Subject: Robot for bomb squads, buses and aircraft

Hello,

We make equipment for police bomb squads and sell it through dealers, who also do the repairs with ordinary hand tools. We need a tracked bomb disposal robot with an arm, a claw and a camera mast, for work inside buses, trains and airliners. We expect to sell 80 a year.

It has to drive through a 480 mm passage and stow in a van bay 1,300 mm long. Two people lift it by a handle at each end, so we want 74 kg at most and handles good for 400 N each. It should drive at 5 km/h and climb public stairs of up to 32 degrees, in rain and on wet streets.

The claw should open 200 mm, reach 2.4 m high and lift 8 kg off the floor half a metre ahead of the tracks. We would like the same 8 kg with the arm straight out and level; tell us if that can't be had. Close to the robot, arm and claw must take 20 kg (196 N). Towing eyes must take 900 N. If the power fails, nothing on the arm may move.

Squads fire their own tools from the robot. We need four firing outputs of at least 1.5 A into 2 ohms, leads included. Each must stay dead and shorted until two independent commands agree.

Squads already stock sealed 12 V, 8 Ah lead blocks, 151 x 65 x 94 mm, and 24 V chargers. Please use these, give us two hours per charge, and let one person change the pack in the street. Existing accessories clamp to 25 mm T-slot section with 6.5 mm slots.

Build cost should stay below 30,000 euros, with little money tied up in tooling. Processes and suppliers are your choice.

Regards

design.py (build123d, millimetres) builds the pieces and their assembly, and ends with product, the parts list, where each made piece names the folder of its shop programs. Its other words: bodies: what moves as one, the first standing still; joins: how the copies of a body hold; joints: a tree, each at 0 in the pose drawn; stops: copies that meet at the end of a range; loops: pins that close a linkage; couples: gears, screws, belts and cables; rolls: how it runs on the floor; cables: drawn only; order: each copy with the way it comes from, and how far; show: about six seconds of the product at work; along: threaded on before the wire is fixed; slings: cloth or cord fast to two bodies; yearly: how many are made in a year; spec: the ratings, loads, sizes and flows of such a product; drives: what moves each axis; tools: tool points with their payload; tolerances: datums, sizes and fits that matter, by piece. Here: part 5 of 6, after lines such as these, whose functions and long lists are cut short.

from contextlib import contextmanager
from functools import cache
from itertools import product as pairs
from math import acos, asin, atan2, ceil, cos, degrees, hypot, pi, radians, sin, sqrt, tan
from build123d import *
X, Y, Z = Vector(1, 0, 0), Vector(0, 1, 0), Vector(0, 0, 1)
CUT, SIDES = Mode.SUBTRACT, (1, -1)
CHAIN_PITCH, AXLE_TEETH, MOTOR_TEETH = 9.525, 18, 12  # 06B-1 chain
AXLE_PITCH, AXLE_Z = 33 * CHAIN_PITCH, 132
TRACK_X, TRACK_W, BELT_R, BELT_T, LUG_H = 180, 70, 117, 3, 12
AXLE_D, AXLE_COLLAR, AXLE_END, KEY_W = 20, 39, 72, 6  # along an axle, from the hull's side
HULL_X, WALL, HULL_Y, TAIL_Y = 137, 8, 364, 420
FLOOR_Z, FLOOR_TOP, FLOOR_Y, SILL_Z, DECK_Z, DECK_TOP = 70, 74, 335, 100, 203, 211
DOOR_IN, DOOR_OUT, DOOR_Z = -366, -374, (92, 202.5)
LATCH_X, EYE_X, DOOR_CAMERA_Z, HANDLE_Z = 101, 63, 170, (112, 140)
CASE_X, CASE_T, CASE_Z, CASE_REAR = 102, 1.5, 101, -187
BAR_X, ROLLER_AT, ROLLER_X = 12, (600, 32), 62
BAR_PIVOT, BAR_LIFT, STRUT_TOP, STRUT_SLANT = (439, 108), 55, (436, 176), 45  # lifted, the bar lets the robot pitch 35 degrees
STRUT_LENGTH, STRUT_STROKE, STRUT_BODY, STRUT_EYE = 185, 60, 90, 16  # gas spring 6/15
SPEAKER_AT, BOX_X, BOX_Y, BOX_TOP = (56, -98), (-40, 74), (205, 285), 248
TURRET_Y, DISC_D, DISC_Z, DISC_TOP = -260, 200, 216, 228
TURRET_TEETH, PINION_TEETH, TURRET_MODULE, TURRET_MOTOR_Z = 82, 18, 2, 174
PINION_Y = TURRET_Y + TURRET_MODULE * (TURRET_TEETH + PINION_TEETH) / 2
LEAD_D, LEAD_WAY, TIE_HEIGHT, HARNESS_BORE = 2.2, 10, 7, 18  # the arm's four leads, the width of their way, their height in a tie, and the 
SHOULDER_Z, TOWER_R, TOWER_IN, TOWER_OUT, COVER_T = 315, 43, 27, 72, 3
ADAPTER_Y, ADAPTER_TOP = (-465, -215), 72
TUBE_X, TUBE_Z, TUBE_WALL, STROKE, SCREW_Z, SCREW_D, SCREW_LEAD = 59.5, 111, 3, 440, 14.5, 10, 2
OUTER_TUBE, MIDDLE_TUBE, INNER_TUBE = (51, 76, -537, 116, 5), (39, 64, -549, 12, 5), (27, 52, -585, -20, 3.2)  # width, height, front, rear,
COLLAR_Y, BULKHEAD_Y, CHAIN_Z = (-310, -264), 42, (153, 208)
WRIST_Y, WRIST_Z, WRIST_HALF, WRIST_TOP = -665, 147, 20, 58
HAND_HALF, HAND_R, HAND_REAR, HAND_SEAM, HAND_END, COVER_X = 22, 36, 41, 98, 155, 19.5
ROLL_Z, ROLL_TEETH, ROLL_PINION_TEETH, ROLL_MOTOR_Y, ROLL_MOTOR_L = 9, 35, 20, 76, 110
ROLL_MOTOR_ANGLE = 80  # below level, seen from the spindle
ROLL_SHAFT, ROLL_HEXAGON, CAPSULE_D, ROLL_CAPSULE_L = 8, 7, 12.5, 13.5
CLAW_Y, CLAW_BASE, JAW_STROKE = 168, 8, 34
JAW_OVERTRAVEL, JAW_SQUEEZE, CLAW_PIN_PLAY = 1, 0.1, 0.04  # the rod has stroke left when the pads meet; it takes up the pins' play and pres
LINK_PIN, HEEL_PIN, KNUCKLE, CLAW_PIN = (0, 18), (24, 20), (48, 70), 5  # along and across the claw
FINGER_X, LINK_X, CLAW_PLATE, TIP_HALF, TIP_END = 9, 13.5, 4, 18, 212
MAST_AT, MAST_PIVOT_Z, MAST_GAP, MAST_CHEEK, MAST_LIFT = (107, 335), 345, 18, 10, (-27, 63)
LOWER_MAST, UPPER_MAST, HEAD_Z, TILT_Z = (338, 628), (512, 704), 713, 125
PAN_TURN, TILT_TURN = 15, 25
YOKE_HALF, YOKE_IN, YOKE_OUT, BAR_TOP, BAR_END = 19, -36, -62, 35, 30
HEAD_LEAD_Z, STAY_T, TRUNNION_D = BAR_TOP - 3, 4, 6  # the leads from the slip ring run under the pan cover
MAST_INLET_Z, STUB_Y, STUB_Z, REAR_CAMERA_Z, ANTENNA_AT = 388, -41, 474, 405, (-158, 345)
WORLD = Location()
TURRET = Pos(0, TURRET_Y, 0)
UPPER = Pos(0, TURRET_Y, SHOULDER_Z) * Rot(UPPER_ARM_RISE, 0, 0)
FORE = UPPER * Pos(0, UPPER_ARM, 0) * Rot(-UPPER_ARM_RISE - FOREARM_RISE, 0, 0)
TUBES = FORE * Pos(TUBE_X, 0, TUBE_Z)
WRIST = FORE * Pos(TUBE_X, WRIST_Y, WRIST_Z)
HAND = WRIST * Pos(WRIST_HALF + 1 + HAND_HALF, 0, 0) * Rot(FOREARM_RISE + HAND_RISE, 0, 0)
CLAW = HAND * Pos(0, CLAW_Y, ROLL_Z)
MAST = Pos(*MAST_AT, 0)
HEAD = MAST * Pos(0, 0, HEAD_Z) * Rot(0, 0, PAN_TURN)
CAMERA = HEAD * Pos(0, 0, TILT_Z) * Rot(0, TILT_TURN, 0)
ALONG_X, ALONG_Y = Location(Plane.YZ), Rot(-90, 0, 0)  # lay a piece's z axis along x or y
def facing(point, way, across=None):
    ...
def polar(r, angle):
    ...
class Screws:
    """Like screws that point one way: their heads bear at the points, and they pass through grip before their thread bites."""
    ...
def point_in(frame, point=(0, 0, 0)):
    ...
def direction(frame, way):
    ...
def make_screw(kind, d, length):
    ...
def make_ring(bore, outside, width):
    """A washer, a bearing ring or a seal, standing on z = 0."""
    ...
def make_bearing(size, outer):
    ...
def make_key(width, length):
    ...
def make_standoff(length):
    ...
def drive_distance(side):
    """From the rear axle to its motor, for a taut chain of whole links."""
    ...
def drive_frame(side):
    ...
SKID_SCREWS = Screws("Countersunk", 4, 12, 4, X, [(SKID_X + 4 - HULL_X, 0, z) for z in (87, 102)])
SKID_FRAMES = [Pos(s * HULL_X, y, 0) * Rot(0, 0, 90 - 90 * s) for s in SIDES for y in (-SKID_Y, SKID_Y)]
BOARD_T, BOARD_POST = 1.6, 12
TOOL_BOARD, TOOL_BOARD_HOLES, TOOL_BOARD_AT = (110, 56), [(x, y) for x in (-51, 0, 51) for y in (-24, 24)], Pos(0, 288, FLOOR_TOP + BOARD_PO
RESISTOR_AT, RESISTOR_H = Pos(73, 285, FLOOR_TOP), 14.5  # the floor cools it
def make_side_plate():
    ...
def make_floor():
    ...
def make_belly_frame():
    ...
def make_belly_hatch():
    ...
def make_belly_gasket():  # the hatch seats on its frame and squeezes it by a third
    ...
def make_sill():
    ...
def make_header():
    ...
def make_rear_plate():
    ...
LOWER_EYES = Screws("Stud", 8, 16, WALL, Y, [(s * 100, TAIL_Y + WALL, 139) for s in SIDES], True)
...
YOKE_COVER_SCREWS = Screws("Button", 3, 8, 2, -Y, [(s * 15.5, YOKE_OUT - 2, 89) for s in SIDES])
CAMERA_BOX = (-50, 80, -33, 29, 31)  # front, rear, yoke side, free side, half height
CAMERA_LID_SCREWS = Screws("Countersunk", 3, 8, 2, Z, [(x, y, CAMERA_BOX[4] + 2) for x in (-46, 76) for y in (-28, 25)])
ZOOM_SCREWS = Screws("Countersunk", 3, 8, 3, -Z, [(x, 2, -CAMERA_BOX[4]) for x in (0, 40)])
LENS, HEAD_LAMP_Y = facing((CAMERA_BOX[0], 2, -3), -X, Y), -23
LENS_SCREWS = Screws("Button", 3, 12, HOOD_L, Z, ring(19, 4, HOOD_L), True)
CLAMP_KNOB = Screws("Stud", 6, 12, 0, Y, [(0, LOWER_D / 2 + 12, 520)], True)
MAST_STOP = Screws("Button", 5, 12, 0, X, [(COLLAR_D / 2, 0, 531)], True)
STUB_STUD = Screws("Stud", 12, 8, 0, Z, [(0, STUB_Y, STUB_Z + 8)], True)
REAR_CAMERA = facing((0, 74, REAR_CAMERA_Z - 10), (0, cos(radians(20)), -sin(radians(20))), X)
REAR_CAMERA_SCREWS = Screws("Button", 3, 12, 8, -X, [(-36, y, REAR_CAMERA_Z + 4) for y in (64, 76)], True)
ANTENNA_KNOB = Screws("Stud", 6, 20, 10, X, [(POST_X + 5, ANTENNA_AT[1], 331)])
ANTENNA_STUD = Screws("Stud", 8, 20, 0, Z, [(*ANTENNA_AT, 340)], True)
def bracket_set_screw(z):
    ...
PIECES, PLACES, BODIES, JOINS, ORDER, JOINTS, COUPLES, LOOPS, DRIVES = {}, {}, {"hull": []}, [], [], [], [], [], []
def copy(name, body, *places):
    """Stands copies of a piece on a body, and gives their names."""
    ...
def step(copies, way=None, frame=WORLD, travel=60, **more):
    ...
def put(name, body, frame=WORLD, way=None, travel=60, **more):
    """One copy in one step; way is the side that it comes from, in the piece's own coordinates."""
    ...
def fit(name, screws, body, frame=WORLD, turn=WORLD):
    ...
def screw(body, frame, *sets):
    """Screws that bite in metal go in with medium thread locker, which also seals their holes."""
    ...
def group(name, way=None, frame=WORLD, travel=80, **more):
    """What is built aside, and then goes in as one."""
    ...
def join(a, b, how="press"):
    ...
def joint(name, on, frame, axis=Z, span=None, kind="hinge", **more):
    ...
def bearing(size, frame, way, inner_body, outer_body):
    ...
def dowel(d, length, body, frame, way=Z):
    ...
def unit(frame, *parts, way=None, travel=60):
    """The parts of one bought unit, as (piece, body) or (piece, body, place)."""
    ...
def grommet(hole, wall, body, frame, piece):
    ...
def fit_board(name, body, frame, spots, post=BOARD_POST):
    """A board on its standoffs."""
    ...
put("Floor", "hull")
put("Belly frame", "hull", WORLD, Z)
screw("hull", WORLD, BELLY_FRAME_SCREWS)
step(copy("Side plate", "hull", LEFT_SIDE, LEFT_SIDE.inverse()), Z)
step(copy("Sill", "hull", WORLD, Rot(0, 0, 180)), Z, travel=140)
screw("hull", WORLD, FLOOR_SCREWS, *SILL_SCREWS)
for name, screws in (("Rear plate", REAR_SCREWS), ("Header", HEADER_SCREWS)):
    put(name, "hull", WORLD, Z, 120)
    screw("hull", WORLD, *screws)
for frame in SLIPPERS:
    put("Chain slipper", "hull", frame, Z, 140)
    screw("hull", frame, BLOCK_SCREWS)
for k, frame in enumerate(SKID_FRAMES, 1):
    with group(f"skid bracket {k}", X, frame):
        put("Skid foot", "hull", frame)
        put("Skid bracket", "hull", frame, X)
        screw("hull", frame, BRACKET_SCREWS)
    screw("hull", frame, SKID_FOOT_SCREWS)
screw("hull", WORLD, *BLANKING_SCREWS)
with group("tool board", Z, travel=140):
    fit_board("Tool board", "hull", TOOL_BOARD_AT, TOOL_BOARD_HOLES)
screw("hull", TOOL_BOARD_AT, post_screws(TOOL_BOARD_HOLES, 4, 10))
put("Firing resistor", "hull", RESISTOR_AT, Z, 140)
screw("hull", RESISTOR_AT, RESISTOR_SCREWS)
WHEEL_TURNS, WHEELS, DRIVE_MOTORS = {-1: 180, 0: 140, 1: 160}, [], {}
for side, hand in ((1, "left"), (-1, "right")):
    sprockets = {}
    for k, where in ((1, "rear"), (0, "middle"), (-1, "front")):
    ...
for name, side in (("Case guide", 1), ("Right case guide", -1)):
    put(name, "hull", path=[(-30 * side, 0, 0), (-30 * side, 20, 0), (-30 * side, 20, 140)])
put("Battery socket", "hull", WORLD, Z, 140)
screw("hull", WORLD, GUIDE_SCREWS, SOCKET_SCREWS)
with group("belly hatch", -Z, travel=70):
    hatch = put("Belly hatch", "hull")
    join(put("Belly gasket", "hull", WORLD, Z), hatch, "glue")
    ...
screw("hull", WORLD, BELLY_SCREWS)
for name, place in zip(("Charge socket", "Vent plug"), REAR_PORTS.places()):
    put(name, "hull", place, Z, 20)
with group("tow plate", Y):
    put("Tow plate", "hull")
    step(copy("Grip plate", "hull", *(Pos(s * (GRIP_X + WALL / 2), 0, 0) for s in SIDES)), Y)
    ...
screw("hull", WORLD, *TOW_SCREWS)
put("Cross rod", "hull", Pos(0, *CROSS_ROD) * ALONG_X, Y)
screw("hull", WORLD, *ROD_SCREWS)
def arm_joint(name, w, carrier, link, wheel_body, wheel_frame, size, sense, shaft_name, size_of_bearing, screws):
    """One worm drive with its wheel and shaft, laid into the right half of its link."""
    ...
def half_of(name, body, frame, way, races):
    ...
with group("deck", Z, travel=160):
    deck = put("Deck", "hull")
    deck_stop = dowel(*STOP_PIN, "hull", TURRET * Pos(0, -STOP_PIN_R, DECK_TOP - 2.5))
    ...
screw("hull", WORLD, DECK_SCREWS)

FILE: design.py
joint("turret", "hull", TURRET * Pos(0, 0, DECK_Z), Z, [-TURRET_SWING, TURRET_SWING])  # the controller stops it at 130
joint("turret pinion", "hull", TURRET_MOTOR)
joint("shoulder", "turret", UPPER, X, [-1, 199])
joint("elbow", "shoulder", FORE, -X, [0, 260], after={"turret": 90, "shoulder": 60})  # it unfolds once the upper arm is off the deck
COUPLES.append({"follows": "turret pinion", "drive": "turret", "ratio": -TURRET_TEETH / PINION_TEETH, "between": [pinion, gear]})

# ---------------------------------------------------------------- forearm, extension and wrist
with group("right fork", -X, FORE):
    join(put("Right fork", "elbow", FORE), elbow_shaft)
    put("Channel lid", "elbow", FORE, X, 20)
    screw("elbow", FORE, CHANNEL_SCREWS)
put("Fork block", "elbow", FORE, Z)
with group("adapter", Z, FORE):
    adapter = put("Adapter", "elbow", FORE)
    join(put("Harness seal", "elbow", FORE * facing((0, -237, HARNESS_Z), Y, Z.rotate(Axis.Y, 28)), Z, 30), adapter)
    for point in LEAD_INLETS:
        grommet(5, 5, "elbow", FORE * facing(point, X), adapter)
    join(put("Saddle gasket", "elbow", FORE, Z, 10), adapter, "glue")
    with group("adapter board", Z, FORE):
        fit_board("Arm board", "elbow", FORE * ADAPTER_BOARD, ARM_BOARD_HOLES, ARM_BOARD_POST)
    screw("elbow", FORE * ADAPTER_BOARD, ADAPTER_BOARD_SCREWS)
join(put("Left fork", "elbow", FORE, X), elbow_shaft)
for name, side in (("Left fork cover", 1), ("Right fork cover", -1)):
    put(name, "elbow", FORE, X * side, 20)
screw("elbow", FORE, *BLOCK_BOLTS, *ADAPTER_BOLTS, *FORK_COVER_SCREWS)
fit("Fork knob", FORK_KNOB, "elbow", FORE)


def lead_motor(stage, carrier):
    name = ("First", "Second")[stage]
    parts = unit(TUBES * LEAD_MOTORS[stage], ("Lead motor", carrier), (f"{name} lead screw", f"{name} screw".lower()), way=-Z, travel=500)
    screw(carrier, TUBES * LEAD_MOTORS[stage], LEAD_MOTOR_SCREWS[stage])
    return parts


def lead_stage(stage, carrier, runner, parts, nut):
    """Closes the screw behind its nut, and makes the stage a driven slide."""
    rotor, end = ("first screw", "second screw")[stage], TUBES * LEAD_MOTORS[stage] * Pos(0, 0, LEAD_LENGTHS[stage])
    put("Stop washer", rotor, end, Z, 20)
    join(screw(rotor, end, LEAD_END_SCREW), parts[1], "glue")  # thread locker
    joint(rotor, carrier, TUBES * LEAD_MOTORS[stage])
    joint(runner, carrier, TUBES, -Y, [0, STROKE], "slide")
    COUPLES.append({"follows": rotor, "drive": runner, "ratio": -360 / SCREW_LEAD, "between": [parts[1], nut], "unit": True})
    DRIVES.append({"joint": runner, "by": parts, "rated": 800, "peak": 900, "speed": 10})

with group("extension", Z, FORE):
    with group("telescope core"):
        put("Bulkhead", "elbow", TUBES)
        first = lead_motor(0, "elbow")
        with group("middle plug", -Y, TUBES, 520):
            put("Middle plug", "middle stage", TUBES)
            first_nut = put("Lead nut", "middle stage", TUBES * LEAD_NUTS[0], -Z, 30)
            screw("middle stage", TUBES * LEAD_NUTS[0], NUT_SCREWS)
            second = lead_motor(1, "middle stage")
            with group("inner plug", -Y, TUBES, 480):
                put("Inner plug", "inner stage", TUBES)
                second_nut = put("Lead nut", "inner stage", TUBES * LEAD_NUTS[1], -Z, 30)
                screw("inner stage", TUBES * LEAD_NUTS[1], NUT_SCREWS)
            lead_stage(1, "middle stage", "inner stage", second, second_nut)
        lead_stage(0, "elbow", "middle stage", first, first_nut)
        put("Inner tube", "inner stage", TUBES, -Y, 480)
        screw("inner stage", TUBES, *INNER_PLUG_SCREWS)
        tube = put("Middle tube", "middle stage", TUBES, -Y, 620)
        screw("middle stage", TUBES, *MIDDLE_PLUG_SCREWS)
        put("Middle guide", "middle stage", TUBES, -Y, 80)
        screw("middle stage", TUBES, *MIDDLE_GUIDE_SCREWS)
        for peg in BODIES["middle stage"][-4:]:
            join(peg, tube, "glue")  # set flush, with thread locker
    tube = put("Outer tube", "elbow", TUBES, -Y, 720)
    screw("elbow", TUBES, *BULKHEAD_SCREWS)
    put("Collar", "elbow", FORE, Y, 440)
    screw("elbow", FORE, COLLAR_SCREWS)
    for spot in LEAD_EXITS:
        grommet(5, TUBE_WALL, "elbow", TUBES * facing((*spot, -OUTER_TUBE[1] / 2), -Z), tube)
    for y in LEAD_CLIPS:
        join(put("Lead clip", "elbow", TUBES * facing((0, y, -OUTER_TUBE[1] / 2), -Z, X), Z, 20), tube, "glue")
    put("Cord reel", "elbow", TUBES * REEL, X)
    screw("elbow", TUBES * REEL, REEL_SCREWS)
    put("End cap", "elbow", TUBES, Y)
    screw("elbow", TUBES, *END_CAP_SCREWS)
    for name, way, screws in (("Outer guide", -Y, OUTER_GUIDE_SCREWS), ("Hatch", X, [HATCH_SCREWS, HATCH_PLUGS])):
        put(name, "elbow", TUBES, way, 80)
        screw("elbow", TUBES, *screws)
    saddle = put("Saddle", "elbow", FORE, -X)
    for d, y, _ in CHAIN_CABLES:
        grommet(d + 3, SADDLE[2], "elbow", FORE * Pos(RISER_X, y, ADAPTER_TOP + SADDLE[2]), saddle)
    screw("elbow", FORE, SADDLE_SCREWS)
screw("elbow", FORE, SADDLE_BOLTS, COLLAR_BOLTS)
WRIST_SHAFT = HAND * facing((-WRIST_HALF - 1 - HAND_HALF, 0, 0), X, Y)
with group("wrist", -Y, FORE):
    right = put("Wrist right", "inner stage", WRIST)
    WRIST_MOTOR, races, wrist_shaft = arm_joint("wrist", WRIST_DRIVE, "inner stage", WRIST, "wrist", WRIST_SHAFT, "Wrist", 1, "Wrist shaft", "6805", MOTOR_32_SCREWS)
    join(races[1], right)
    for spot in WRIST_DOWELS:
        join(dowel(3, 12, "inner stage", WRIST * Pos(0, *spot) * ALONG_X), right)
    join(half_of("Wrist left", "inner stage", WRIST, X, races[:1]), right, "glue")  # flange sealant
    screw("inner stage", WRIST, WRIST_SCREWS, plate_screw(WRIST_DRIVE, WRIST_HALF))
    fit("Connector", WRIST_SOCKET, "inner stage", WRIST)
screw("inner stage", TUBES, *TAIL_SCREWS)
CABLE_CHAIN = put("Cable chain", "elbow", FORE, Z)
screw("elbow", FORE, CHAIN_FOOT_SCREWS)
put("Chain arm", "inner stage", WRIST, -X)
screw("inner stage", WRIST, CHAIN_ARM_SCREWS)
screw("inner stage", FORE, CHAIN_TOP_SCREWS)
joint("wrist", "inner stage", WRIST, X, [-5, 195])

# ---------------------------------------------------------------- hand and claw
with group("hand housing", X, HAND):
    housing = put("Hand housing", "wrist", HAND)
    join(dowel(3, 12, "wrist", HAND * Pos(6 - HAND_HALF, *ROLL_PLATE_DOWEL) * ALONG_X, -Z), housing)
join(housing, wrist_shaft)
put("Wrist washer", "wrist", WRIST_SHAFT * Pos(0, 0, WRIST_HALF + 13), Z)
screw("wrist", WRIST_SHAFT, WRIST_BOLT)
turning = HAND * ROLL_MOTOR * Rot(0, 0, (ROLL_MOTOR_ANGLE * (ROLL_TEETH + ROLL_PINION_TEETH) + 180) / ROLL_PINION_TEETH % (360 / ROLL_PINION_TEETH))
with group("roll drive", X, HAND):
    ROLL_DRIVE = unit(WORLD, ("Roll motor", "wrist", HAND * ROLL_MOTOR), ("Roll motor shaft", "roll pinion", turning))
    put("Roll motor plate", "wrist", HAND, Y, 40)
    screw("wrist", HAND * ROLL_MOTOR, MOTOR_26_SCREWS)
screw("wrist", HAND, ROLL_PLATE_SCREW)
pinion = put("Roll pinion", "roll pinion", turning, Z, 30)
screw("roll pinion", turning, ROLL_PINION_SCREW)
holder = put("Slip ring holder", "wrist", HAND, X)
screw("wrist", HAND, HOLDER_SCREW)
with group("roll head", Y, HAND, 120):
    frame = HAND * SPINDLE
    housing = put("Roll housing", "wrist", HAND)
    races = [bearing("6805", frame * Pos(0, 0, z), way, "claw roll", "wrist") for z, way in ((ROLL_GEAR_Z[2], -Z), (HAND_END - ROLL_MOTOR_Y - 7, Z))]
    spindle = put("Roll spindle", "claw roll", frame, Z, 90)
    for inner, outer in races:
        join(inner, spindle), join(outer, housing)
    gear = put("Roll gear", "claw roll", frame, -Z, 30)
    screw("claw roll", frame, *ROLL_GEAR_SCREWS)
    join(put("Circlip", "claw roll", frame * Pos(0, 0, ROLL_GEAR_Z[0] - CIRCLIP[2]), -Z, 10), spindle, "snap")
    JAW_DRIVE = unit(CLAW * JAW_MOTOR, ("Jaw actuator", "claw roll"), ("Jaw rod", "jaws"), way=-Z, travel=130)
    stator, rotor = unit(HAND * ROLL_CAPSULE, ("Roll slip ring stator", "wrist"), ("Roll slip ring rotor", "claw roll"), way=Z, travel=15)
    join(JAW_DRIVE[0], spindle, "glue"), join(rotor, JAW_DRIVE[0], "glue")  # thread locker, and a bonded drive
join(stator, holder, "glue")
screw("wrist", HAND, ROLL_BOLTS)
with group("claw base", Y, CLAW, 40):
    base = put("Claw base", "claw roll", CLAW)
    join(put("Jaw bush", "claw roll", CLAW * facing((0, CLAW_BASE - JAW_BUSH[1], 0), Y), Z, 25), base)
screw("claw roll", CLAW, CLAW_SCREWS)
carrier = put("Jaw carrier", "jaws", CLAW, Y)
screw("jaws", CLAW, CARRIER_SCREW)
for name, frame in (("upper", CLAW), ("lower", CLAW * Rot(0, 180, 0))):
    finger, link = f"{name} finger", f"{name} link"
    plates = [put("Claw link", link, frame * Pos(s * (LINK_X + CLAW_PLATE / 2), 0, 0), Y) for s in SIDES]
    with group(finger, Z, frame):
        put("Finger", finger, frame * Pos(-FINGER_X - CLAW_PLATE / 2, 0, 0))
        step(copy(f"Standoff {2 * FINGER_X}", finger, *(frame * Pos(-FINGER_X, *p) * ALONG_X for p in FINGER_POSTS + [p[1:] for p in TIP_SCREWS[0].points])), X, frame)
        put("Finger", finger, frame * Pos(FINGER_X + CLAW_PLATE / 2, 0, 0), X)
        screw(finger, frame, *FINGER_SCREWS)
        tip = put("Fingertip", finger, frame, Y)
        screw(finger, frame, *TIP_SCREWS)
        join(put("Grip pad", finger, frame, -Z), tip, "glue")
    join(dowel(CLAW_PIN, 26, "jaws", frame * Pos(0, *HEEL_PIN) * ALONG_X), carrier)
    for spot in (LINK_PIN, KNUCKLE):
        pin = dowel(CLAW_PIN, 35, link, frame * Pos(0, *spot) * ALONG_X)
        for plate in plates:
            join(pin, plate)
    joint(finger, "jaws", frame * Pos(0, *HEEL_PIN), X)
    joint(link, "claw roll", frame * Pos(0, *LINK_PIN), X)
    LOOPS.append({"between": [link, finger], "at": point_in(frame, (0, *KNUCKLE)), "axis": direction(frame, X)})
put("Hand cover", "wrist", HAND, X)
screw("wrist", HAND, HAND_COVER_SCREWS, ROLL_PLATE_STAY)
put("Claw camera box", "wrist", HAND, X)
screw("wrist", HAND, HEAD_BOX_SCREWS)
fit("Connector", CLAW_SOCKET, "wrist", HAND)
put("Angle connector", "wrist", HAND * Pos(HAND_SOCKET.points[0]), Z)
fit("Claw camera", CLAW_CAMERA, "wrist", HAND)
for name, place in zip(("Black post", "Red post") * 2, CLAW_POSTS.places(HAND)):
    put(name, "wrist", place, Z)
put("Claw camera lid", "wrist", HAND, X)
screw("wrist", HAND, HEAD_LID_SCREWS)
joint("claw roll", "wrist", CLAW, Y)
joint("roll pinion", "wrist", HAND * ROLL_MOTOR)
joint("jaws", "claw roll", CLAW, Y, [-JAW_SQUEEZE, JAW_STROKE], "slide")
COUPLES.append({"follows": "roll pinion", "drive": "claw roll", "ratio": -ROLL_TEETH / ROLL_PINION_TEETH, "between": [pinion, gear]})

# ---------------------------------------------------------------- mast, camera head and antennas
PIVOT = MAST * Pos(0, 0, MAST_PIVOT_Z) * ALONG_X
with group("mast", X, travel=120):
    foot = put("Mast foot", "mast fold", MAST)
    stop_pin = dowel(6, 50, "mast fold", MAST * Pos(0, 0, MAST_PIVOT_Z - STOP_R) * ALONG_X)
    lower = put("Lower mast", "mast fold", MAST, Z)
    join(stop_pin, foot), join(lower, foot, "glue")
    grommet(10, LOWER_WALL, "mast fold", MAST * facing((0, -LOWER_D / 2, MAST_INLET_Z), -Y), lower)
    for name, z in (("Rear camera bracket", REAR_CAMERA_Z), ("Stub bracket", STUB_Z)):
        put(name, "mast fold", MAST, Z, 260)
        screw("mast fold", MAST, bracket_set_screw(z))
    fit("Stub antenna", STUB_STUD, "mast fold", MAST)
    put("Ferrite", "mast fold", MAST * Pos(0, STUB_Y, 385), -Y, 30)
    with group("rear camera", X):
        put("Rear camera housing", "mast fold", MAST * REAR_CAMERA)
        unit(MAST * REAR_CAMERA, ("Drive camera", "mast fold"), ("Infrared ring", "mast fold"), way=-Z)
        screw("mast fold", MAST * REAR_CAMERA, CAMERA_SCREWS)
    screw("mast fold", MAST, REAR_CAMERA_SCREWS)
    with group("upper mast", Z, travel=150):
        put("Upper mast", "mast lift", MAST)
        put("Mast collar", "mast lift", MAST, -Z)
        clamp_knob = fit("Clamp knob", CLAMP_KNOB, "mast lift", MAST)[0]
        with group("camera head", Z):
            bar = put("Pan bar", "pan", HEAD)
            inner, outer = bearing("6802", HEAD, -Z, "mast lift", "pan")
            spindle = put("Pan spindle", "mast lift", MAST, -Z)  # an anvil backs the inner ring through the motor's empty pocket
            PAN_DRIVE = unit(HEAD * PAN_MOTOR, ("Head motor", "pan"), ("Head motor shaft", "mast lift", Rot(0, 0, PAN_TURN - 90)), way=-Z)
            screw("pan", HEAD * PAN_MOTOR, *PAN_MOTOR_SCREWS)
            screw("mast lift", MAST, PAN_SET_SCREW)
            stator, rotor = unit(MAST, ("Pan slip ring stator", "mast lift"), ("Pan slip ring rotor", "pan"), way=-Z, travel=110)
            join(inner, spindle), join(outer, bar), join(stator, spindle, "glue"), join(rotor, put("Pan cover", "pan", HEAD, Z), "glue")
            screw("pan", HEAD, BAR_COVER_SCREWS)
            put("Yoke", "pan", HEAD, -Y)
            TILT_DRIVE = unit(HEAD * TILT_MOTOR, ("Head motor", "pan"), ("Head motor shaft", "tilt", Rot(0, 0, TILT_TURN)), way=-Z)
            screw("pan", HEAD * TILT_MOTOR, TILT_MOTOR_SCREWS)
            put("Yoke cover", "pan", HEAD, -Y)
            screw("pan", HEAD, YOKE_COVER_SCREWS, YOKE_SCREWS)
            with group("zoom camera", Y, HEAD):
                housing = put("Camera housing", "tilt", CAMERA)
                join(put("Lamp sleeve", "tilt", CAMERA * facing((CAMERA_BOX[0], HEAD_LAMP_Y + 0.5, 15), X), -Z, 15), housing, "glue")
                put("Zoom camera", "tilt", CAMERA, Z)
                screw("tilt", CAMERA, ZOOM_SCREWS)
                hood = put("Lens hood", "tilt", CAMERA * LENS, Z)
                screw("tilt", CAMERA * LENS, LENS_SCREWS)
                join(put("Window", "tilt", CAMERA * LENS, Z), hood, "glue")
                join(put("Head lamp", "tilt", CAMERA * Pos(CAMERA_BOX[0], HEAD_LAMP_Y, 0) * Rot(0, 0, -90), -Y), housing, "glue")
                put("Camera lid", "tilt", CAMERA, Z)
                screw("tilt", CAMERA, CAMERA_LID_SCREWS)
            screw("tilt", CAMERA, TILT_SET_SCREW)
            stay = put("Yoke stay", "pan", HEAD, Y)
            screw("pan", HEAD, STAY_SCREWS)
            grommet(5, STAY_T, "pan", HEAD * facing((0, BAR_END + STAY_T, HEAD_LEAD_Z), Y), stay)
            join(put("Tilt trunnion", "tilt", CAMERA * ALONG_Y, Z, 20), housing, "glue")  # retaining compound
        screw("mast lift", MAST, SPINDLE_SCREWS)
    screw("mast lift", MAST, MAST_STOP)
    stop_screw = BODIES["mast lift"][-1]
put("Outer cheek", "hull", MAST * Pos(MAST_GAP + MAST_CHEEK / 2, 0, 0), X)
screw("hull", MAST, CHEEK_SCREWS[0])
step(copy("Friction washer", "hull", PIVOT * Pos(0, 0, MAST_GAP - 1.6), PIVOT * Pos(0, 0, -MAST_GAP)), -Y)
screw("hull", PIVOT, Screws("Cap", 8, 65, 2 * (MAST_GAP + MAST_CHEEK), -Z, [(0, 0, -MAST_GAP - MAST_CHEEK)]))
put("Lock nut", "hull", PIVOT * Pos(0, 0, MAST_GAP + MAST_CHEEK), Z, 20)
frame = MAST_LATCH.places(MAST)[0]
with group("mast latch", Z, frame, 30):
    _, plunger = unit(frame, ("Plunger body", "hull"), ("Plunger pin", "mast latch"))
    put("Thin nut", "hull", frame * Pos(0, 0, -6), -Z, 25)
joint("mast latch", "hull", frame, Z, [0, MAST_LATCH_TRAVEL], "slide", holds_by="hand")  # pulled by hand; its own spring pushes it home
put("Antenna arm", "hull", WORLD, -X)
fit("Antenna knob", ANTENNA_KNOB, "hull")
fit("Antenna", ANTENNA_STUD, "hull")
joint("mast fold", "hull", PIVOT, -Z, [0, 90], holds_by=[plunger, foot], after={"mast latch": MAST_LATCH_TRAVEL})  # rearward, clear of the stowed extension
joint("mast lift", "mast fold", MAST * Pos(0, 0, COLLAR_Z[0]), Z, list(MAST_LIFT), "slide", holds_by=[clamp_knob, lower])
joint("pan", "mast lift", HEAD)
joint("tilt", "pan", CAMERA, Y, [-90 - TILT_TURN, 90 - TILT_TURN])

# ---------------------------------------------------------------- wheels, tracks, anti-flip bar and battery drawer
TYRES = {}
for side, wheels in zip(SIDES, (WHEELS[:3], WHEELS[3:])):
    belt = facing((side * TRACK_X, 0, AXLE_Z), X * side, Y * side)
    with group("left track" if side > 0 else "right track", X * side, travel=90):
        join(put("Track cord", "hull", belt), put("Track", "hull", belt, in_place="poured"), "overmould")
        for body, frame, turning, k, _ in wheels:
            TYRES[body] = unit(turning, ("Rear wheel hub" if k > 0 else "Wheel hub", body), ("Lugged tyre" if k > 0 else "Ribbed tyre", body), way=Z, travel=80)[1]
            screw(body, turning, WHEEL_BOLTS)
        for place in GUIDE_PLACES:
            guide = put("Track guide", "hull", belt * place, X, 25)
            join(put("Guide rivet", "hull", belt * place * Pos(0, 0, -BELT_T) * Rot(180, 0, 0), Z, 10), guide, "stake")  # a blind rivet, set by its mandrel
    for body, frame, _, _, shaft in wheels:
        put("Axle washer", body, frame * Pos(0, 0, AXLE_END), Z, 20)
        join(screw(body, frame, axle_bolts(1)[0]), shaft, "glue")
for frame in SKID_FRAMES:
    put("Skid", "hull", frame, path=[direction(frame, way) for way in ((0.5, 0, 0), (4, 0, 25), (60, 0, 25))])
    screw("hull", frame, SKID_SCREWS)
with group("anti-flip bar", Y):
    bar_plate = put("Bar plate", "hull")
    bracket = put("Bar block", "hull", WORLD, Y)
    screw("hull", WORLD, BAR_FOOT_SCREWS)
    frame = facing(STRUT_PINS[0], STRUT_PINS[1] - STRUT_PINS[0], X)
    STRUT = unit(frame, ("Strut rod", "strut"), ("Strut cylinder", "strut stroke"), way=-Y)
    joint("strut", "hull", frame, X)
    joint("strut stroke", "strut", frame, -Z, [0, STRUT_STROKE], "slide")
    join(dowel(6, 2 * BAR_X, "hull", Pos(STRUT_PINS[0]) * ALONG_X), bracket)
    sides = [put("Bar side", "anti-flip bar", Pos(s * (BAR_X + 2), 0, 0), X * s) for s in SIDES]
    for x in (3.2, -BAR_X):
        put("Strut spacer", "anti-flip bar", Pos(x, *STRUT_FOOT) * ALONG_X, Y)
    frame = Pos(0, *ROLLER_AT) * ALONG_X
    pins = [dowel(d, 2 * BAR_X + 8, "anti-flip bar", Pos(at) * ALONG_X) for d, at in ((8, BAR_PIN), (6, STRUT_PINS[1]))]
    shaft = put("Roller axle", "anti-flip bar", frame, Z, 110)
    for plate in sides:
        join(pins[0], plate), join(pins[1], plate), join(shaft, plate, "glue")  # retaining compound
    joint("anti-flip bar", "hull", Pos(BAR_PIN), X, [0, BAR_LIFT], holds_by=STRUT)
    LOOPS.append({"between": ["anti-flip bar", "strut stroke"], "at": STRUT_PINS[1], "axis": X})
    for name, end, screws in (("left roller", frame, ROLLER_SCREWS[0]), ("right roller", frame * Rot(180, 0, 0), ROLLER_SCREWS[1])):
        put("Roller", name, end * Pos(0, 0, ROLLER_X + 0.15), Z, 30)
        put("Roller washer", "anti-flip bar", end * Pos(0, 0, ROLLER_X + 20.3), Z, 20)
        screw("anti-flip bar", frame, screws)
        joint(name, "anti-flip bar", end * Pos(0, 0, ROLLER_X + 10))
fit("Long eye bolt", LOWER_EYES, "hull", turn=Rot(0, 0, 90))

with group("battery drawer", -Y, travel=220):
    door = put("Door", "drawer")
    join(put("Door gasket", "drawer", WORLD, Y), door, "glue")
    unit(DOOR_CAMERA, ("Drive camera", "drawer"), ("Infrared ring", "drawer"), way=-Z)
    screw("drawer", DOOR_CAMERA, CAMERA_SCREWS)
    put("Front handle", "drawer", WORLD, -Y)
    screw("drawer", WORLD, HANDLE_SCREWS)
    for place in FRONT_EYES.places():
        put("Eye bolt", "drawer", Pos(place.position) * Rot(0, 0, 30), Z)
    with group("battery case", Y):
        case = put("Battery case", "drawer")
        put("Battery plug", "drawer", WORLD, Y)
        step(copy("Case corner", "drawer", *(Pos(s * CORNER_AT[0], CORNER_AT[1]) * Rot(0, 0, 90 - 90 * s) for s in SIDES)), Z)
        screw("drawer", WORLD, PLUG_SCREWS, *CASE_SIDE_SCREWS)
    screw("drawer", WORLD, CASE_SCREWS, CORNER_SCREWS)
    BATTERIES, blocks = [Pos(s * (BATTERY[0] + BATTERY_GAP) / 2, BATTERY_Y, CASE_Z + CASE_T) * Rot(0, 0, 90 + 90 * s) for s in SIDES], []
    PACK_FUSE = Pos((FUSE[0] - BATTERY_GAP) / 2, BATTERY_Y, CASE_Z + CASE_T + BATTERY[2] / 2) * Rot(FUSE_SLANT, 0, 0)
    for side, frame in zip(SIDES, BATTERIES):
        with group("left battery" if side > 0 else "right battery", Z):
            blocks.append(put("Battery", "drawer", frame))
            for pole in POLES:
                join(put("Pole lug", "drawer", frame * pole, -Y, 15), blocks[-1])
            if side < 0:
                join(put("Pack fuse", "drawer", PACK_FUSE, X, 20), blocks[-1], "glue")
        join(blocks[-1], case, "glue")  # bedded on bonding tape; the drawer is swapped as one pack
    DOOR_LEAD_CLIP = facing((BATTERY[0] + BATTERY_GAP / 2, -290, 157), X, Z)
    join(put("Lead clip", "drawer", DOOR_LEAD_CLIP, Z, 20), blocks[0], "glue")
LATCH_NAMES = ("left latch", "right latch")
for name, frame in zip(LATCH_NAMES, LATCHES):
    base, hook = unit(frame, ("Latch", "drawer"), ("Latch hook", name), way=Z, travel=120)
    screw("drawer", frame, LATCH_SCREWS)
    joint(name, "drawer", frame * Pos(0, -6, 190), Z, [0, LATCH_LIFT], "slide", holds_by=[hook, base])
put("Catch bracket", "drawer", WORLD, -Y)
screw("drawer", WORLD, CATCH_FOOT_SCREWS)
frame = DRAWER_CATCH.places()[0]
unit(frame, ("Plunger body", "drawer"), ("Plunger pin", "drawer catch"), way=Z, travel=45)
joint("drawer catch", "drawer", frame, Z, [0, MAST_LATCH_TRAVEL], "slide", holds_by="hand")  # pulled by hand; its own spring pushes it home
joint("drawer", "hull", Pos(0, DOOR_IN, CASE_Z), -Y, [0, 200], "slide", comes_out=True, holds_by=[hook, CATCHES[1]], after={**dict.fromkeys(LATCH_NAMES, LATCH_LIFT), "drawer catch": MAST_LATCH_TRAVEL})

DRIVES += [
    {"joint": "turret", "by": TURRET_DRIVE, "rated": 52, "peak": 78, "speed": 20, "brake": True},
    {"joint": "shoulder", "by": SHOULDER_MOTOR, "rated": 330, "peak": 380, "speed": 8.7, "brake": True},  # the worms pass 55 % of the work
    {"joint": "elbow", "by": ELBOW_MOTOR, "rated": 300, "peak": 350, "speed": 9.5, "brake": True},
    {"joint": "wrist", "by": WRIST_MOTOR, "rated": 74, "peak": 90, "speed": 16, "brake": True},
    {"joint": "claw roll", "by": ROLL_DRIVE, "rated": 10, "peak": 14, "speed": 88, "brake": True},
    {"joint": "jaws", "by": JAW_DRIVE, "rated": 1600, "peak": 2600, "speed": 5.6},
    {"joint": "pan", "by": PAN_DRIVE, "rated": 1, "peak": 2, "speed": 60},
    {"joint": "tilt", "by": TILT_DRIVE, "rated": 1, "peak": 2, "speed": 60},
]

# ================================================================ cables
CABLES = []


def on(body, frame, *points):
    return [(body, point_in(frame, p)) for p in points]


def hull(*points):
    return on("hull", WORLD, *points)


def cable(d, corners, finish="black rubber", hangs=False):
    """Runs straight from corner to corner, each a body and a point, with bends of three diameters; one that hangs free takes wider ones."""
    ways = [(b - a).normalized() for (_, a), (_, b) in zip(corners, corners[1:])]
    through = [[*corners[0], ways[0]]]
    for (_, a), (body, p), (_, b), before, after in zip(corners, corners[1:], corners[2:], ways, ways[1:]):
        reach = max(3.15 * d * tan(radians(before.get_angle(after)) / 2), d / 2, hangs * 0.45 * min((p - a).length, (b - p).length))
        through += [[body, p - before * reach, before], [body, p + after * reach, after]]
    CABLES.append({"d": d, "finish": finish, "through": through + [[*corners[-1], ways[-1]]]})


def harness(side, corners, starts=([],) * 4, ends=([],) * 4):
    """The arm's supply, return, firing and data lead side by side; side lies across the first run."""
    ways = [(b - a).normalized() for (_, a), (_, b) in zip(corners, corners[1:])]
    offsets = [side]
    for before, after in zip(ways, ways[1:] + ways[-1:]):
        offsets.append(offsets[-1] - before * offsets[-1].dot(before + after) / (1 + before.dot(after)))
    for start, end, k, colour in zip(starts, ends, (1.5, 0.5, -0.5, -1.5), ("red", "black", "yellow", "grey")):
        cable(LEAD_D, start + [(body, p + offset * k * (LEAD_D + 0.1)) for (body, p), offset in zip(corners, offsets)] + end, f"{colour} plastic")


def arch(d, a, b, z, finish="black rubber"):
    """Rises from one terminal in the hull, crosses at z and drops onto another."""
    a, b = Vector(a), Vector(b)
    cable(d, hull(a, (a.X, a.Y, z), (b.X, b.Y, z), b), finish)


def coil(body, frame, r, pitch, turns):
    """The corners of a coiled cord that starts on +x and climbs along z."""
    return on(body, frame, *((*polar(r / cos(pi / 4), 45 + 90 * k), pitch * (k + 0.5) / 4) for k in range(4 * turns)))


def main_socket(name):
    return point_in(MAIN_BOARD_AT, (*MAIN_SOCKETS[name], BOARD_T))


def joint_socket(name):
    return point_in(HULL_BOARD_AT, (*JOINT_SOCKETS[name], BOARD_T))


def tool_socket(name):
    return point_in(TOOL_BOARD_AT, (*TOOL_SOCKETS[name], BOARD_T))


def arm_socket(name):
    return point_in(ADAPTER_BOARD, (*ARM_SOCKETS[name], BOARD_T))


def from_axis(w, along, out):
    return tuple(w.centre + w.along * along + w.out * out)[:2]


def terminal(name, x, y):
    return (MODULES[name][0] + x, MODULES[name][1] + y, TRAY_TOP + MODULES[name][4])


# Supply: two 12 V 8 Ah blocks in series through a 70 A fuse > 6 mm2 silicone leads > blind-mate plug > 8 mm2 leads > 60 A fuse > contactor > 24 V drive rail.
#   Behind the 60 A fuse, one 5 A fuse takes the charge socket (2 A); another feeds the main board (1.8 A, 3.9 A as a tool fires) through the power switch.
#   Switched off, nothing draws: the main board makes 12 V 2 A for cameras, head lamp and speaker (1.3 A) and 3.3 V for logic, and feeds radio and lamps.
#   The stop button carries the contactor's coil and the tool board: it drops every drive, sets every brake and leaves the posts dead and shorted.
# Track motors (20 A each; 40 A each for 20 s in a turn or on a step, 50 A peak for one), their brakes (0.5 A) and encoders: track controller, one 7 mm cable each.
# Turret motor (1.7 A, 2.9 A peak), its brake (0.2 A), pan and tilt motors (0.9 A peak): joint board, on the drive rail through a 10 A fuse.
# Arm harness: 24 V from the drive rail through a 15 A fuse and its return (1.5 mm2), a firing lead and a data lead (CAN, 12 V, video); it unplugs in the right tower.
#   Shoulder and elbow motors (6.2 A, 7.5 A peak) and their brakes (0.3 A): arm controller in the upper arm, which keeps the whole arm under 15 A.
#   Wrist motor (2.4 A, 2.9 A peak), both lead screw motors, roll motor and jaw actuator (1.6 A peak each), and the brakes of wrist and roll: arm board in the adapter, 9.6 A at most.
#   Three cables in the chain reach the wrist; the hand, and the jaws through the roll slip ring; and the claw camera with its posts.
# Each arm, turret and head motor has an absolute encoder (SSI) on its own driver's socket, so that no axis needs homing and its range holds after a stop.
# Cameras: four 75 ohm inputs of the main board (door, rear, mast, claw), switched into a clamped line driver that gives the radio 1 V in 75 ohm.
#   The claw camera has a return of its own as far as the main board, which no motor shares. The mast cord and its slip ring carry video, 12 V, zoom commands, head lamp, pan and tilt.
# Sound: the radio's line output drives the speaker (0.4 W from 1 V), and the microphone beside it feeds the radio's line input.
# Antennas: one coaxial lead each from the radio, the stub's through a bulkhead connector in the box.
# Tool posts: two pairs on the deck and two at the claw, each with its own two-pole relay on the tool board, which shorts the pair and parts it from the supply at rest.
#   A pair fires (2 A through 10 ohm) only while the main board's processor holds the arming relay and the tool board's own holds that pair's.
#   The arming relay's contacts also feed the coils of the pairs' relays, so that one command alone lifts no short.
# Plugs: on each board, sockets of one series and pin count have one pin-out; the cameras have a latched series of their own.
# A lead that is drawn once holds all the cores of its plug
RED, WHITE = "red plastic", "light grey plastic"
PLUG_TOP, SOCKET_TOP = (CASE_REAR + 4, 124), (CASE_REAR + 22, 126)
plus, link_start, link_end, minus = (point_in(frame * pole, (TAB_HEIGHT, -LUG_REACH, 0)) for frame in BATTERIES for pole in POLES)
cable(4, on("drawer", WORLD, plus, (plus.X, PLUG_TOP[0], plus.Z), (73, PLUG_TOP[0], plus.Z), (73, *PLUG_TOP)), RED)
cable(4, on("drawer", WORLD, minus, minus - Y * 13, (minus.X, minus.Y - 13, 138), (minus.X, PLUG_TOP[0], 138), (47, PLUG_TOP[0], 138), (47, *PLUG_TOP)))
for lug, s in ((link_start, 1), (link_end, -1)):
    cable(4, on("drawer", WORLD, lug, lug + Y * 8 * s, point_in(PACK_FUSE, (0, -s * FUSE[1] / 2, 0))))
(x, _, z), y = point_in(DOOR_LEAD_CLIP, (0, 0, 1.7)), PLUG_TOP[0] + 4
cable(2.5, on("drawer", WORLD, (22, -356, DOOR_CAMERA_Z), (x, -356, z), (x, y, z), (60, y, z), (60, y, PLUG_TOP[1])))
BOX_INSIDE, BUTTON_Z = BOX_Y[0] + 6, BOX_TOP - 26
arch(5, (73, *SOCKET_TOP), terminal("Main fuse", 14, 0), 144, RED)
arch(5, terminal("Main fuse", -14, 4), terminal("Contactor", -10, -10), 144, RED)
arch(5, terminal("Contactor", -10, 10), terminal("Track controller", 20, -12), 144, RED)
arch(5, (48, *SOCKET_TOP), terminal("Track controller", 24, -28), 154)
arch(3, terminal("Main fuse", -8, -6), terminal("Branch fuses", -2, -8), 152, RED)
arch(3, terminal("Contactor", 13, -4), terminal("Branch fuses", 18, 8), 139, RED)
arch(2, terminal("Branch fuses", -12, -8), (20, 248, BUTTON_Z), 176, RED)
arch(2, main_socket("supply") + X * 2, (16, 252, BUTTON_Z), 176, RED)
arch(2, terminal("Track controller", 17, -28), main_socket("supply") - X * 2, 124)
arch(2, terminal("Branch fuses", 5, -8), joint_socket("bus") + X * 2, 158, RED)
arch(2, terminal("Track controller", 26, -21), joint_socket("bus") - X * 2, 158)
arch(2.5, main_socket("contactor"), terminal("Contactor", -12, 0), 136)
arch(2.5, main_socket("stop"), (50, 250, BUTTON_Z), 179)
arch(3, main_socket("tools"), tool_socket("bus"), 191)
arch(2.5, tool_socket("resistor"), point_in(RESISTOR_AT, (0, 0, RESISTOR_H)), 112)
arch(3, main_socket("tracks"), terminal("Track controller", -8, -24), 124)
start, end = main_socket("joints"), joint_socket("can")
cable(3, hull(start, start + Z * 39, (54, -109, start.Z + 39), end + Z * 39, end))
arch(3, (61, *SOCKET_TOP), main_socket("camera"), 162)
arch(2.5, main_socket("speaker"), point_in(SPEAKER, (0, -6, 4)), 184)
arch(3, main_socket("radio"), (*DECK_CABLE_HOLES[1][:2], DECK_TOP), 176)
for side in SIDES:
    arch(7, terminal("Track controller", -18 * side, 24), point_in(drive_frame(side), (-30 * side, 0, -158)), 186)
end = terminal("Branch fuses", 4, 8)
cable(4, hull((-70, HULL_Y - WALL, 114), (-70, 338, 114), (-70, 338, 198), (-28, 100, 198), (*end[:2], 198), end))
start = joint_socket("turret")
cable(3, hull(start, start + Z * 17, (0, -128, 118), (0, -128, 84), (0, PINION_Y + 18, 84)))
for start, x, z in ((main_socket("rear"), 16, 191), (main_socket("mast"), 41.4, 194), (joint_socket("pan"), 44, 191), (joint_socket("tilt"), 46.6, 191), (Vector(*DECK_CABLE_HOLES[2][:2], DECK_TOP), -12, 193)):
    cable(2.5, hull(start, (start.X, start.Y, z), (x, BOX_INSIDE + 11, z), (x, BOX_INSIDE + 11, 229), (x, BOX_INSIDE, 229)))
for x, y, z in BOX_POSTS.points:
    start, inside = tool_socket("deck") + X * (245 - y) / 5.6, min(y, BOX_OPENING[-1][1] - 5)
    cable(1.5, hull(start, start + Z * 70, (start.X, inside, 190), (start.X, inside, z), (x + BOX_POSTS.length, y, z)), RED if abs(y - 245) < 10 else "black rubber")

# On the pan the harness lies in a loop that gives the turret its twist. At shoulder and elbow it winds round the shaft behind a guard, and draws on a slack loop in the arm.
RUN_Z, SLOT_Z, GAP_X, CHANNEL_X, SLACK_X = PAN_Z + PAN_T + 1.7, DISC_TOP - 6.6, TIE_HEIGHT - ARM_ROOM, -31.8, 16
starts = [hull(p, (p[0], p[1], RUN_Z)) for p in (terminal("Branch fuses", 12, -8), terminal("Track controller", 8, -26), tuple(tool_socket("claw")), tuple(main_socket("arm")))]
starts[2] += hull((-43, -50, RUN_Z))
left, right = (clip.position.X for clip in PAN_CLIPS)
plug_x, _, plug_z = HARNESS_PLUG.position
harness(X, on("hull", TURRET, (right, 125, RUN_Z), (right, -48, RUN_Z), (36, -48, RUN_Z), (36, 0, RUN_Z), (-4, 0, RUN_Z)) + on("turret", TURRET, (-4, 0, SLOT_Z), (plug_x + 2, 0, SLOT_Z), (plug_x + 2, 0, plug_z - PLUG_LENGTH)), starts)
z = ARM_TIES[0][1]
harness(Y, on("turret", TURRET * Pos(0, 0, SHOULDER_Z), (plug_x, 0, plug_z - SHOULDER_Z), (plug_x, 0, 0), (GAP_X, 0, 0), (GAP_X, 0, 30))
        + on("shoulder", TURRET * Pos(0, 0, SHOULDER_Z), (GAP_X, 16, 24))
        + on("shoulder", UPPER, (GAP_X, *from_axis(SHOULDER_DRIVE, 33.5, 3.5)), (GAP_X, 57, z), (GAP_X, 68, z), (SLACK_X, 68, z), (SLACK_X, 84, z), (GAP_X, 84, z), (GAP_X, 110, z), (-20.6, 125, z), (-20.6, 142, z), (-20.6, 170, 26.5), (-20.6, CONTROLLER[0], 26.5)))
z, sockets = ARM_TIES[1][1], [arm_socket("bus") + Y * 2, arm_socket("bus") - Y * 2, arm_socket("firing"), arm_socket("data")]
harness(direction(UPPER, Z), on("shoulder", UPPER, (GAP_X, CONTROLLER[1], z), (GAP_X, 309, z), (GAP_X, 319, 13), (GAP_X, 330, 13), (SLACK_X, 330, 13), (SLACK_X, 345, 13), (GAP_X, 345, 13), (GAP_X, 354.5, 13), (GAP_X, *from_axis(ELBOW_DRIVE, 33.5, -2)))
        + on("shoulder", FORE, (GAP_X, -21.5, -19), (GAP_X, -15.5, -24.5))
        + on("elbow", FORE, (GAP_X, 0, -28), (GAP_X, 0, 0), *((CHANNEL_X, *p) for p in CABLE_WAY), (0, *CABLE_WAY[-1]), (0, -228, HARNESS_Z), (0, -342, HARNESS_Z)),
        ends=[on("elbow", FORE, (0, p.Y + 2, 51 - 2 * k), (0, p.Y, p.Z), p) for k, p in enumerate(sockets)])
cable(3, on("shoulder", UPPER, (8, *SHOULDER_DRIVE.at(SHOULDER_DRIVE.face + SHOULDER_DRIVE.motor[1], 0)), (8, 210, 23), (8, CONTROLLER[0], 23)))
cable(3, on("shoulder", UPPER, (0, *ELBOW_DRIVE.at(ELBOW_DRIVE.face + ELBOW_DRIVE.motor[1] - 4, -18)), (0, 216, 24), (0, CONTROLLER[0], 24)))
for side in SIDES:
    end, lane, rise = main_socket("lamps") + X * side * 1.1, left + side * 1.1, 1.5 + 2.5 * side
    cable(2, on("turret", TURRET, (side * LAMP_LEAD_X, -TOWER_R, LAMP_LEAD_Z), (side * LAMP_LEAD_X, -22, LAMP_LEAD_Z), (side * 50.5, 0, 260), (side * 50.5, 0, SLOT_Z + 2.6), (rise, 0, SLOT_Z + 2.6))
          + on("hull", TURRET, (rise, 11, RUN_Z), (rise, 36 - 1.5 * side, RUN_Z), (lane, 36 - 1.5 * side, RUN_Z), (lane, 125 + 2 * side, RUN_Z)) + hull((end.X, end.Y, 148 - 2 * side), end))

# The extension: its two motors, and the three cables that ride in the chain.
cable(2, on("elbow", TUBES, (CORD_X, REEL_Y - sqrt(REEL_D ** 2 / 4 - CORD_Z ** 2), CORD_Z)) + on("middle stage", TUBES, (CORD_X, 68, CORD_Z), (-12.2, 58, CORD_Z)))  # the reel pays it out at its rim
FLOOR_OF_TUBE = -OUTER_TUBE[1] / 2
starts = ([(*LEAD_EXITS[0], 4.3)], [(REEL.position.X + REEL_W, REEL_Y, -3), (*LEAD_EXITS[1], -3)])
for start, (x, y), lane, inlet, name in zip(starts, LEAD_EXITS, (1.3, -1.3), LEAD_INLETS, ("first", "second")):
    under, clipped = FLOOR_OF_TUBE - 10, FLOOR_OF_TUBE - 1.7
    cable(2.5, on("elbow", TUBES, *start, (x, y, under), (lane, 70, under), (lane, 42, clipped), (lane, -232, clipped), (lane, COLLAR_Y[1] + 6, under), (lane, COLLAR_Y[0] - 6, under))
          + on("elbow", FORE, (TUBE_X + lane, *inlet[1:]), arm_socket(name)))
LOW, HIGH, BACK = CHAIN_Z[0] + 8, CHAIN_Z[1] + 8.8, CHAIN_BEND_Y + 27.5
CHAIN_ENDS = (
    on("inner stage", WRIST, (8, 262, 70), (21, 243, 66), (21, 236, 14), (21, 196, 14), (21, 188, 68), (8, 150, 70), (2, 50, 63), (2, -26, 65), (42, -28, 59)) + on("wrist", HAND, (1, 18, 49), (1, 30, 49)),
    on("inner stage", WRIST, (0, 150, 70), (-28, 90, 60), (-41, 16, 48)) + on("wrist", HAND, (-46, 44, 68), (12, 98, 64), (36, 88, 30), (28, 40, 33), (28, -14, 34), (30, -14, -16), (36, 22, -16), (36, 54, -16)),
    on("inner stage", WRIST, (-8, 230, 70), (-34, 170, 52), (-30, 75, -36), (-50, 42, -60), (-97, 32, -58), (-97, 48, 2), (-66, 48, 2)),
)
for (d, y, x), name, end in zip(CHAIN_CABLES, ("hand", "claw", "wrist"), CHAIN_ENDS):
    x += TUBE_X
    cable(d, on("elbow", FORE, arm_socket(name) + X * 2.5, (RISER_X, y, 34), (RISER_X, y, LOW), (x, y, LOW))
          + on("middle stage", FORE, (x, BACK - 16, LOW), (x, BACK, LOW + 16), (x, BACK, HIGH - 16), (x, BACK - 16, HIGH)) + on("inner stage", FORE, (x, CHAIN_END_Y + 10, HIGH)) + end)

# Wrist and hand.
cable(2.5, on("inner stage", WRIST, (-14, 48, 2), (8, 50, 2), (13.4, 54, 13), (13.6, 57, 25), (14, 140, 25), (9.2, 150, 29.8)))
cable(2, on("wrist", HAND, (4, 56, HAND_R - 8), (16.5, 56, 19), (16.5, 56, -2), (13, 56, -8)))
cable(2, on("wrist", HAND, (-1, 56, HAND_R - 8), (14, 42, 21), (14, -4, 19), (0, -4, ROLL_Z), point_in(ROLL_CAPSULE, (0, 0, ROLL_CAPSULE_L))))
cable(2, on("wrist", HAND, (33, HEAD_BOX[2] + 6, -12), (33, 115.6, -10), (52, 115.6, -10), (52, HEAD_BOX[3] - 30, -10)))
for k, (x, y, z) in enumerate(CLAW_POSTS.points):
    lane, out = y + CLAW_POSTS.length + 5.2 + 1.7 * (k // 2), Vector(CLAW_SOCKET.points[0]) + Vector(3.5 - 4 * (k // 2), CLAW_SOCKET.length, 4 * (k % 2) - 3)
    cable(1.5, on("wrist", HAND, out, (out.X, lane, out.Z), (x, lane, z), (x, y + CLAW_POSTS.length, z)), RED if k % 2 else "black rubber")

# Deck and mast.
PLUG_ENDS = [Vector(p) - Y * 46 for p in BOX_SOCKETS.points]
cable(3.5, hull(PLUG_ENDS[2], (44, 136, 229), (80, 136, 229), (80, 280, 229), (96, 288, 330)) + on("mast fold", MAST, (0, -26, MAST_INLET_Z), (0, 2, MAST_INLET_Z), (4, 6, 405))
      + coil("mast fold", MAST * Pos(0, 0, 412) * Rot(0, 0, 90), 7.5, 37, 6) + on("mast lift", MAST, (0, 0, 651), (0, 0, 680)))
cable(4, hull(PLUG_ENDS[1], (16, 126, 229), (88, 126, 229), (88, 128, 305), (88, 172, 330), (84, 235, 305), (68, 300, 275), (62, 372, 300)) + on("mast fold", MAST * REAR_CAMERA, (-44, 12, -40), (0, 12, -40), (0, 12, -20)), "grey plastic", True)
cable(4, hull(PLUG_ENDS[0], (-12, 116, 229), (96, 116, 229), (96, 150, 290), (94, 225, 302), (95, 272, 250), (109, 298, 262), (110, 300, 335)) + on("mast fold", MAST, (0, STUB_Y, 368), (0, STUB_Y, STUB_Z - 36)), "grey plastic", True)
cable(4, hull((-60, 198, DECK_TOP + 12), (-60, 216, DECK_TOP + 12), (-92, 280, DECK_TOP + 8), (-135, 320, 275), (*ANTENNA_AT, 290), (*ANTENNA_AT, 320)), hangs=True)
# The camera's lead leaves the pan bar's end and enters along the tilt axis: tilting only twists its free length. The motors' leads stay inside bar and yoke.
cable(2.5, on("pan", HEAD, (0, 2, HEAD_LEAD_Z), (0, 44, HEAD_LEAD_Z), (0, 52, 64), (0, 48, TILT_Z)) + on("tilt", CAMERA, (0, 24, 0)))
cable(1.5, on("tilt", CAMERA, (CAMERA_BOX[0], HEAD_LAMP_Y + 0.5, 15), (-38, HEAD_LAMP_Y + 0.5, 15), (-30, -16, 15), (-24, -16, 15)), WHITE)
for x, end in ((-1.2, [(-51, HEAD_LEAD_Z), (-51, TILT_Z - 48)]), (1.2, [(-55, HEAD_LEAD_Z), (-55, 19), (-48, 19)])):
    cable(2, on("pan", HEAD, (x, -1.6, HEAD_LEAD_Z), *((x, *p) for p in end)))

def copies_of(name, piece):
    return [place * piece for place in PLACES[name]]


if __name__ == "__main__":
    assembly = Compound(children=[
        *copies_of("Floor", make_floor()),  # Floor
        *copies_of("Belly frame", make_belly_frame()),  # Belly frame
        *copies_of("Countersunk screw M3x8", make_screw("Countersunk", 3, 8)),  # Countersunk screw M3x8
        *copies_of("Side plate", make_side_plate()),  # Side plate
        *copies_of("Sill", make_sill()),  # Sill
        *copies_of("Countersunk screw M4x12", make_screw("Countersunk", 4, 12)),  # Countersunk screw M4x12
        *copies_of("Button screw M4x16", make_screw("Button", 4, 16)),  # Button screw M4x16
        *copies_of("Rear plate", make_rear_plate()),  # Rear plate
        *copies_of("Header", make_header()),  # Header
        *copies_of("Chain slipper", make_chain_slipper()),  # Chain slipper
        *copies_of("Countersunk screw M4x16", make_screw("Countersunk", 4, 16)),  # Countersunk screw M4x16
        *copies_of("Skid foot", make_skid_foot()),  # Skid foot
        *copies_of("Skid bracket", make_skid_bracket()),  # Skid bracket
        *copies_of("Button screw M4x12", make_screw("Button", 4, 12)),  # Button screw M4x12
        *copies_of("Button screw M6x8", make_screw("Button", 6, 8)),  # Button screw M6x8
        *copies_of("Tool board", make_tool_board()),  # Tool board
        *copies_of("Standoff 12", make_standoff(12)),  # Standoff 12
        *copies_of("Button screw M3x6", make_screw("Button", 3, 6)),  # Button screw M3x6
        *copies_of("Countersunk screw M3x10", make_screw("Countersunk", 3, 10)),  # Countersunk screw M3x10
        *copies_of("Firing resistor", make_firing_resistor()),  # Firing resistor
        *copies_of("Axle housing", make_axle_housing()),  # Axle housing
        *copies_of("Bearing 6004 inner", make_bearing("6004", False)),  # Bearing 6004 inner
        *copies_of("Bearing 6004 outer", make_bearing("6004", True)),  # Bearing 6004 outer
        *copies_of("Axle spacer", make_axle_spacer()),  # Axle spacer
        *copies_of("Axle seal", make_ring(25, 42, 7)),  # Axle seal
        *copies_of("Axle", make_axle()),  # Axle
        *copies_of("Key 6x28", make_key(6, 28)),  # Key 6x28
        *copies_of("Button screw M5x12", make_screw("Button", 5, 12)),  # Button screw M5x12
        *copies_of("Axle sprocket", make_axle_sprocket()),  # Axle sprocket
        *copies_of("Axle washer", make_ring(9, 28, 3)),  # Axle washer
        *copies_of("Hexagon screw M8x16", make_screw("Hexagon", 8, 16)),  # Hexagon screw M8x16
        *copies_of("Front axle", make_front_axle()),  # Front axle
        *copies_of("Key 6x14", make_key(6, 14)),  # Key 6x14
        *copies_of("Drive motor", make_drive_motor()),  # Drive motor
        *copies_of("Drive motor shaft", make_drive_shaft()),  # Drive motor shaft
        *copies_of("Drive plate", make_drive_plate()),  # Drive plate
        *copies_of("Countersunk screw M6x20", make_screw("Countersunk", 6, 20)),  # Countersunk screw M6x20
        *copies_of("Key 5x18", make_key(5, 18)),  # Key 5x18
        *copies_of("Motor sprocket", make_motor_sprocket()),  # Motor sprocket
        *copies_of("Set screw M4x6", make_screw("Set", 4, 6)),  # Set screw M4x6
        *copies_of("Button screw M5x16", make_screw("Button", 5, 16)),  # Button screw M5x16
        *copies_of("Left drive chain", make_chain(MOTOR_TEETH, drive_distance(1))),  # Left drive chain
        *copies_of("Link chain", make_chain(AXLE_TEETH, AXLE_PITCH)),  # Link chain
        *copies_of("Right drive chain", make_chain(MOTOR_TEETH, drive_distance(-1))),  # Right drive chain
        *copies_of("Case guide", make_case_guide()),  # Case guide
        *copies_of("Right case guide", make_right_case_guide()),  # Right case guide
        *copies_of("Battery socket", make_battery_socket()),  # Battery socket
        *copies_of("Belly hatch", make_belly_hatch()),  # Belly hatch
        *copies_of("Belly gasket", make_belly_gasket()),  # Belly gasket
        *copies_of("Standoff 10", make_standoff(10)),  # Standoff 10
        *copies_of("Tray", make_tray()),  # Tray
        *copies_of("Track controller", make_module("Track controller")),  # Track controller
        *copies_of("Contactor", make_module("Contactor")),  # Contactor
        *copies_of("Main fuse", make_module("Main fuse")),  # Main fuse
        *copies_of("Branch fuses", make_module("Branch fuses")),  # Branch fuses
        *copies_of("Main board", make_main_board()),  # Main board
        *copies_of("Joint board", make_joint_board()),  # Joint board
        *copies_of("Button screw M3x8", make_screw("Button", 3, 8)),  # Button screw M3x8
        *copies_of("Charge socket", make_rear_port(14)),  # Charge socket
        *copies_of("Vent plug", make_rear_port(7)),  # Vent plug
        *copies_of("Tow plate", make_tow_plate()),  # Tow plate
        *copies_of("Grip plate", make_grip_plate()),  # Grip plate
        *copies_of("Button screw M4x20", make_screw("Button", 4, 20)),  # Button screw M4x20
        *copies_of("Rear grip", make_rear_grip()),  # Rear grip
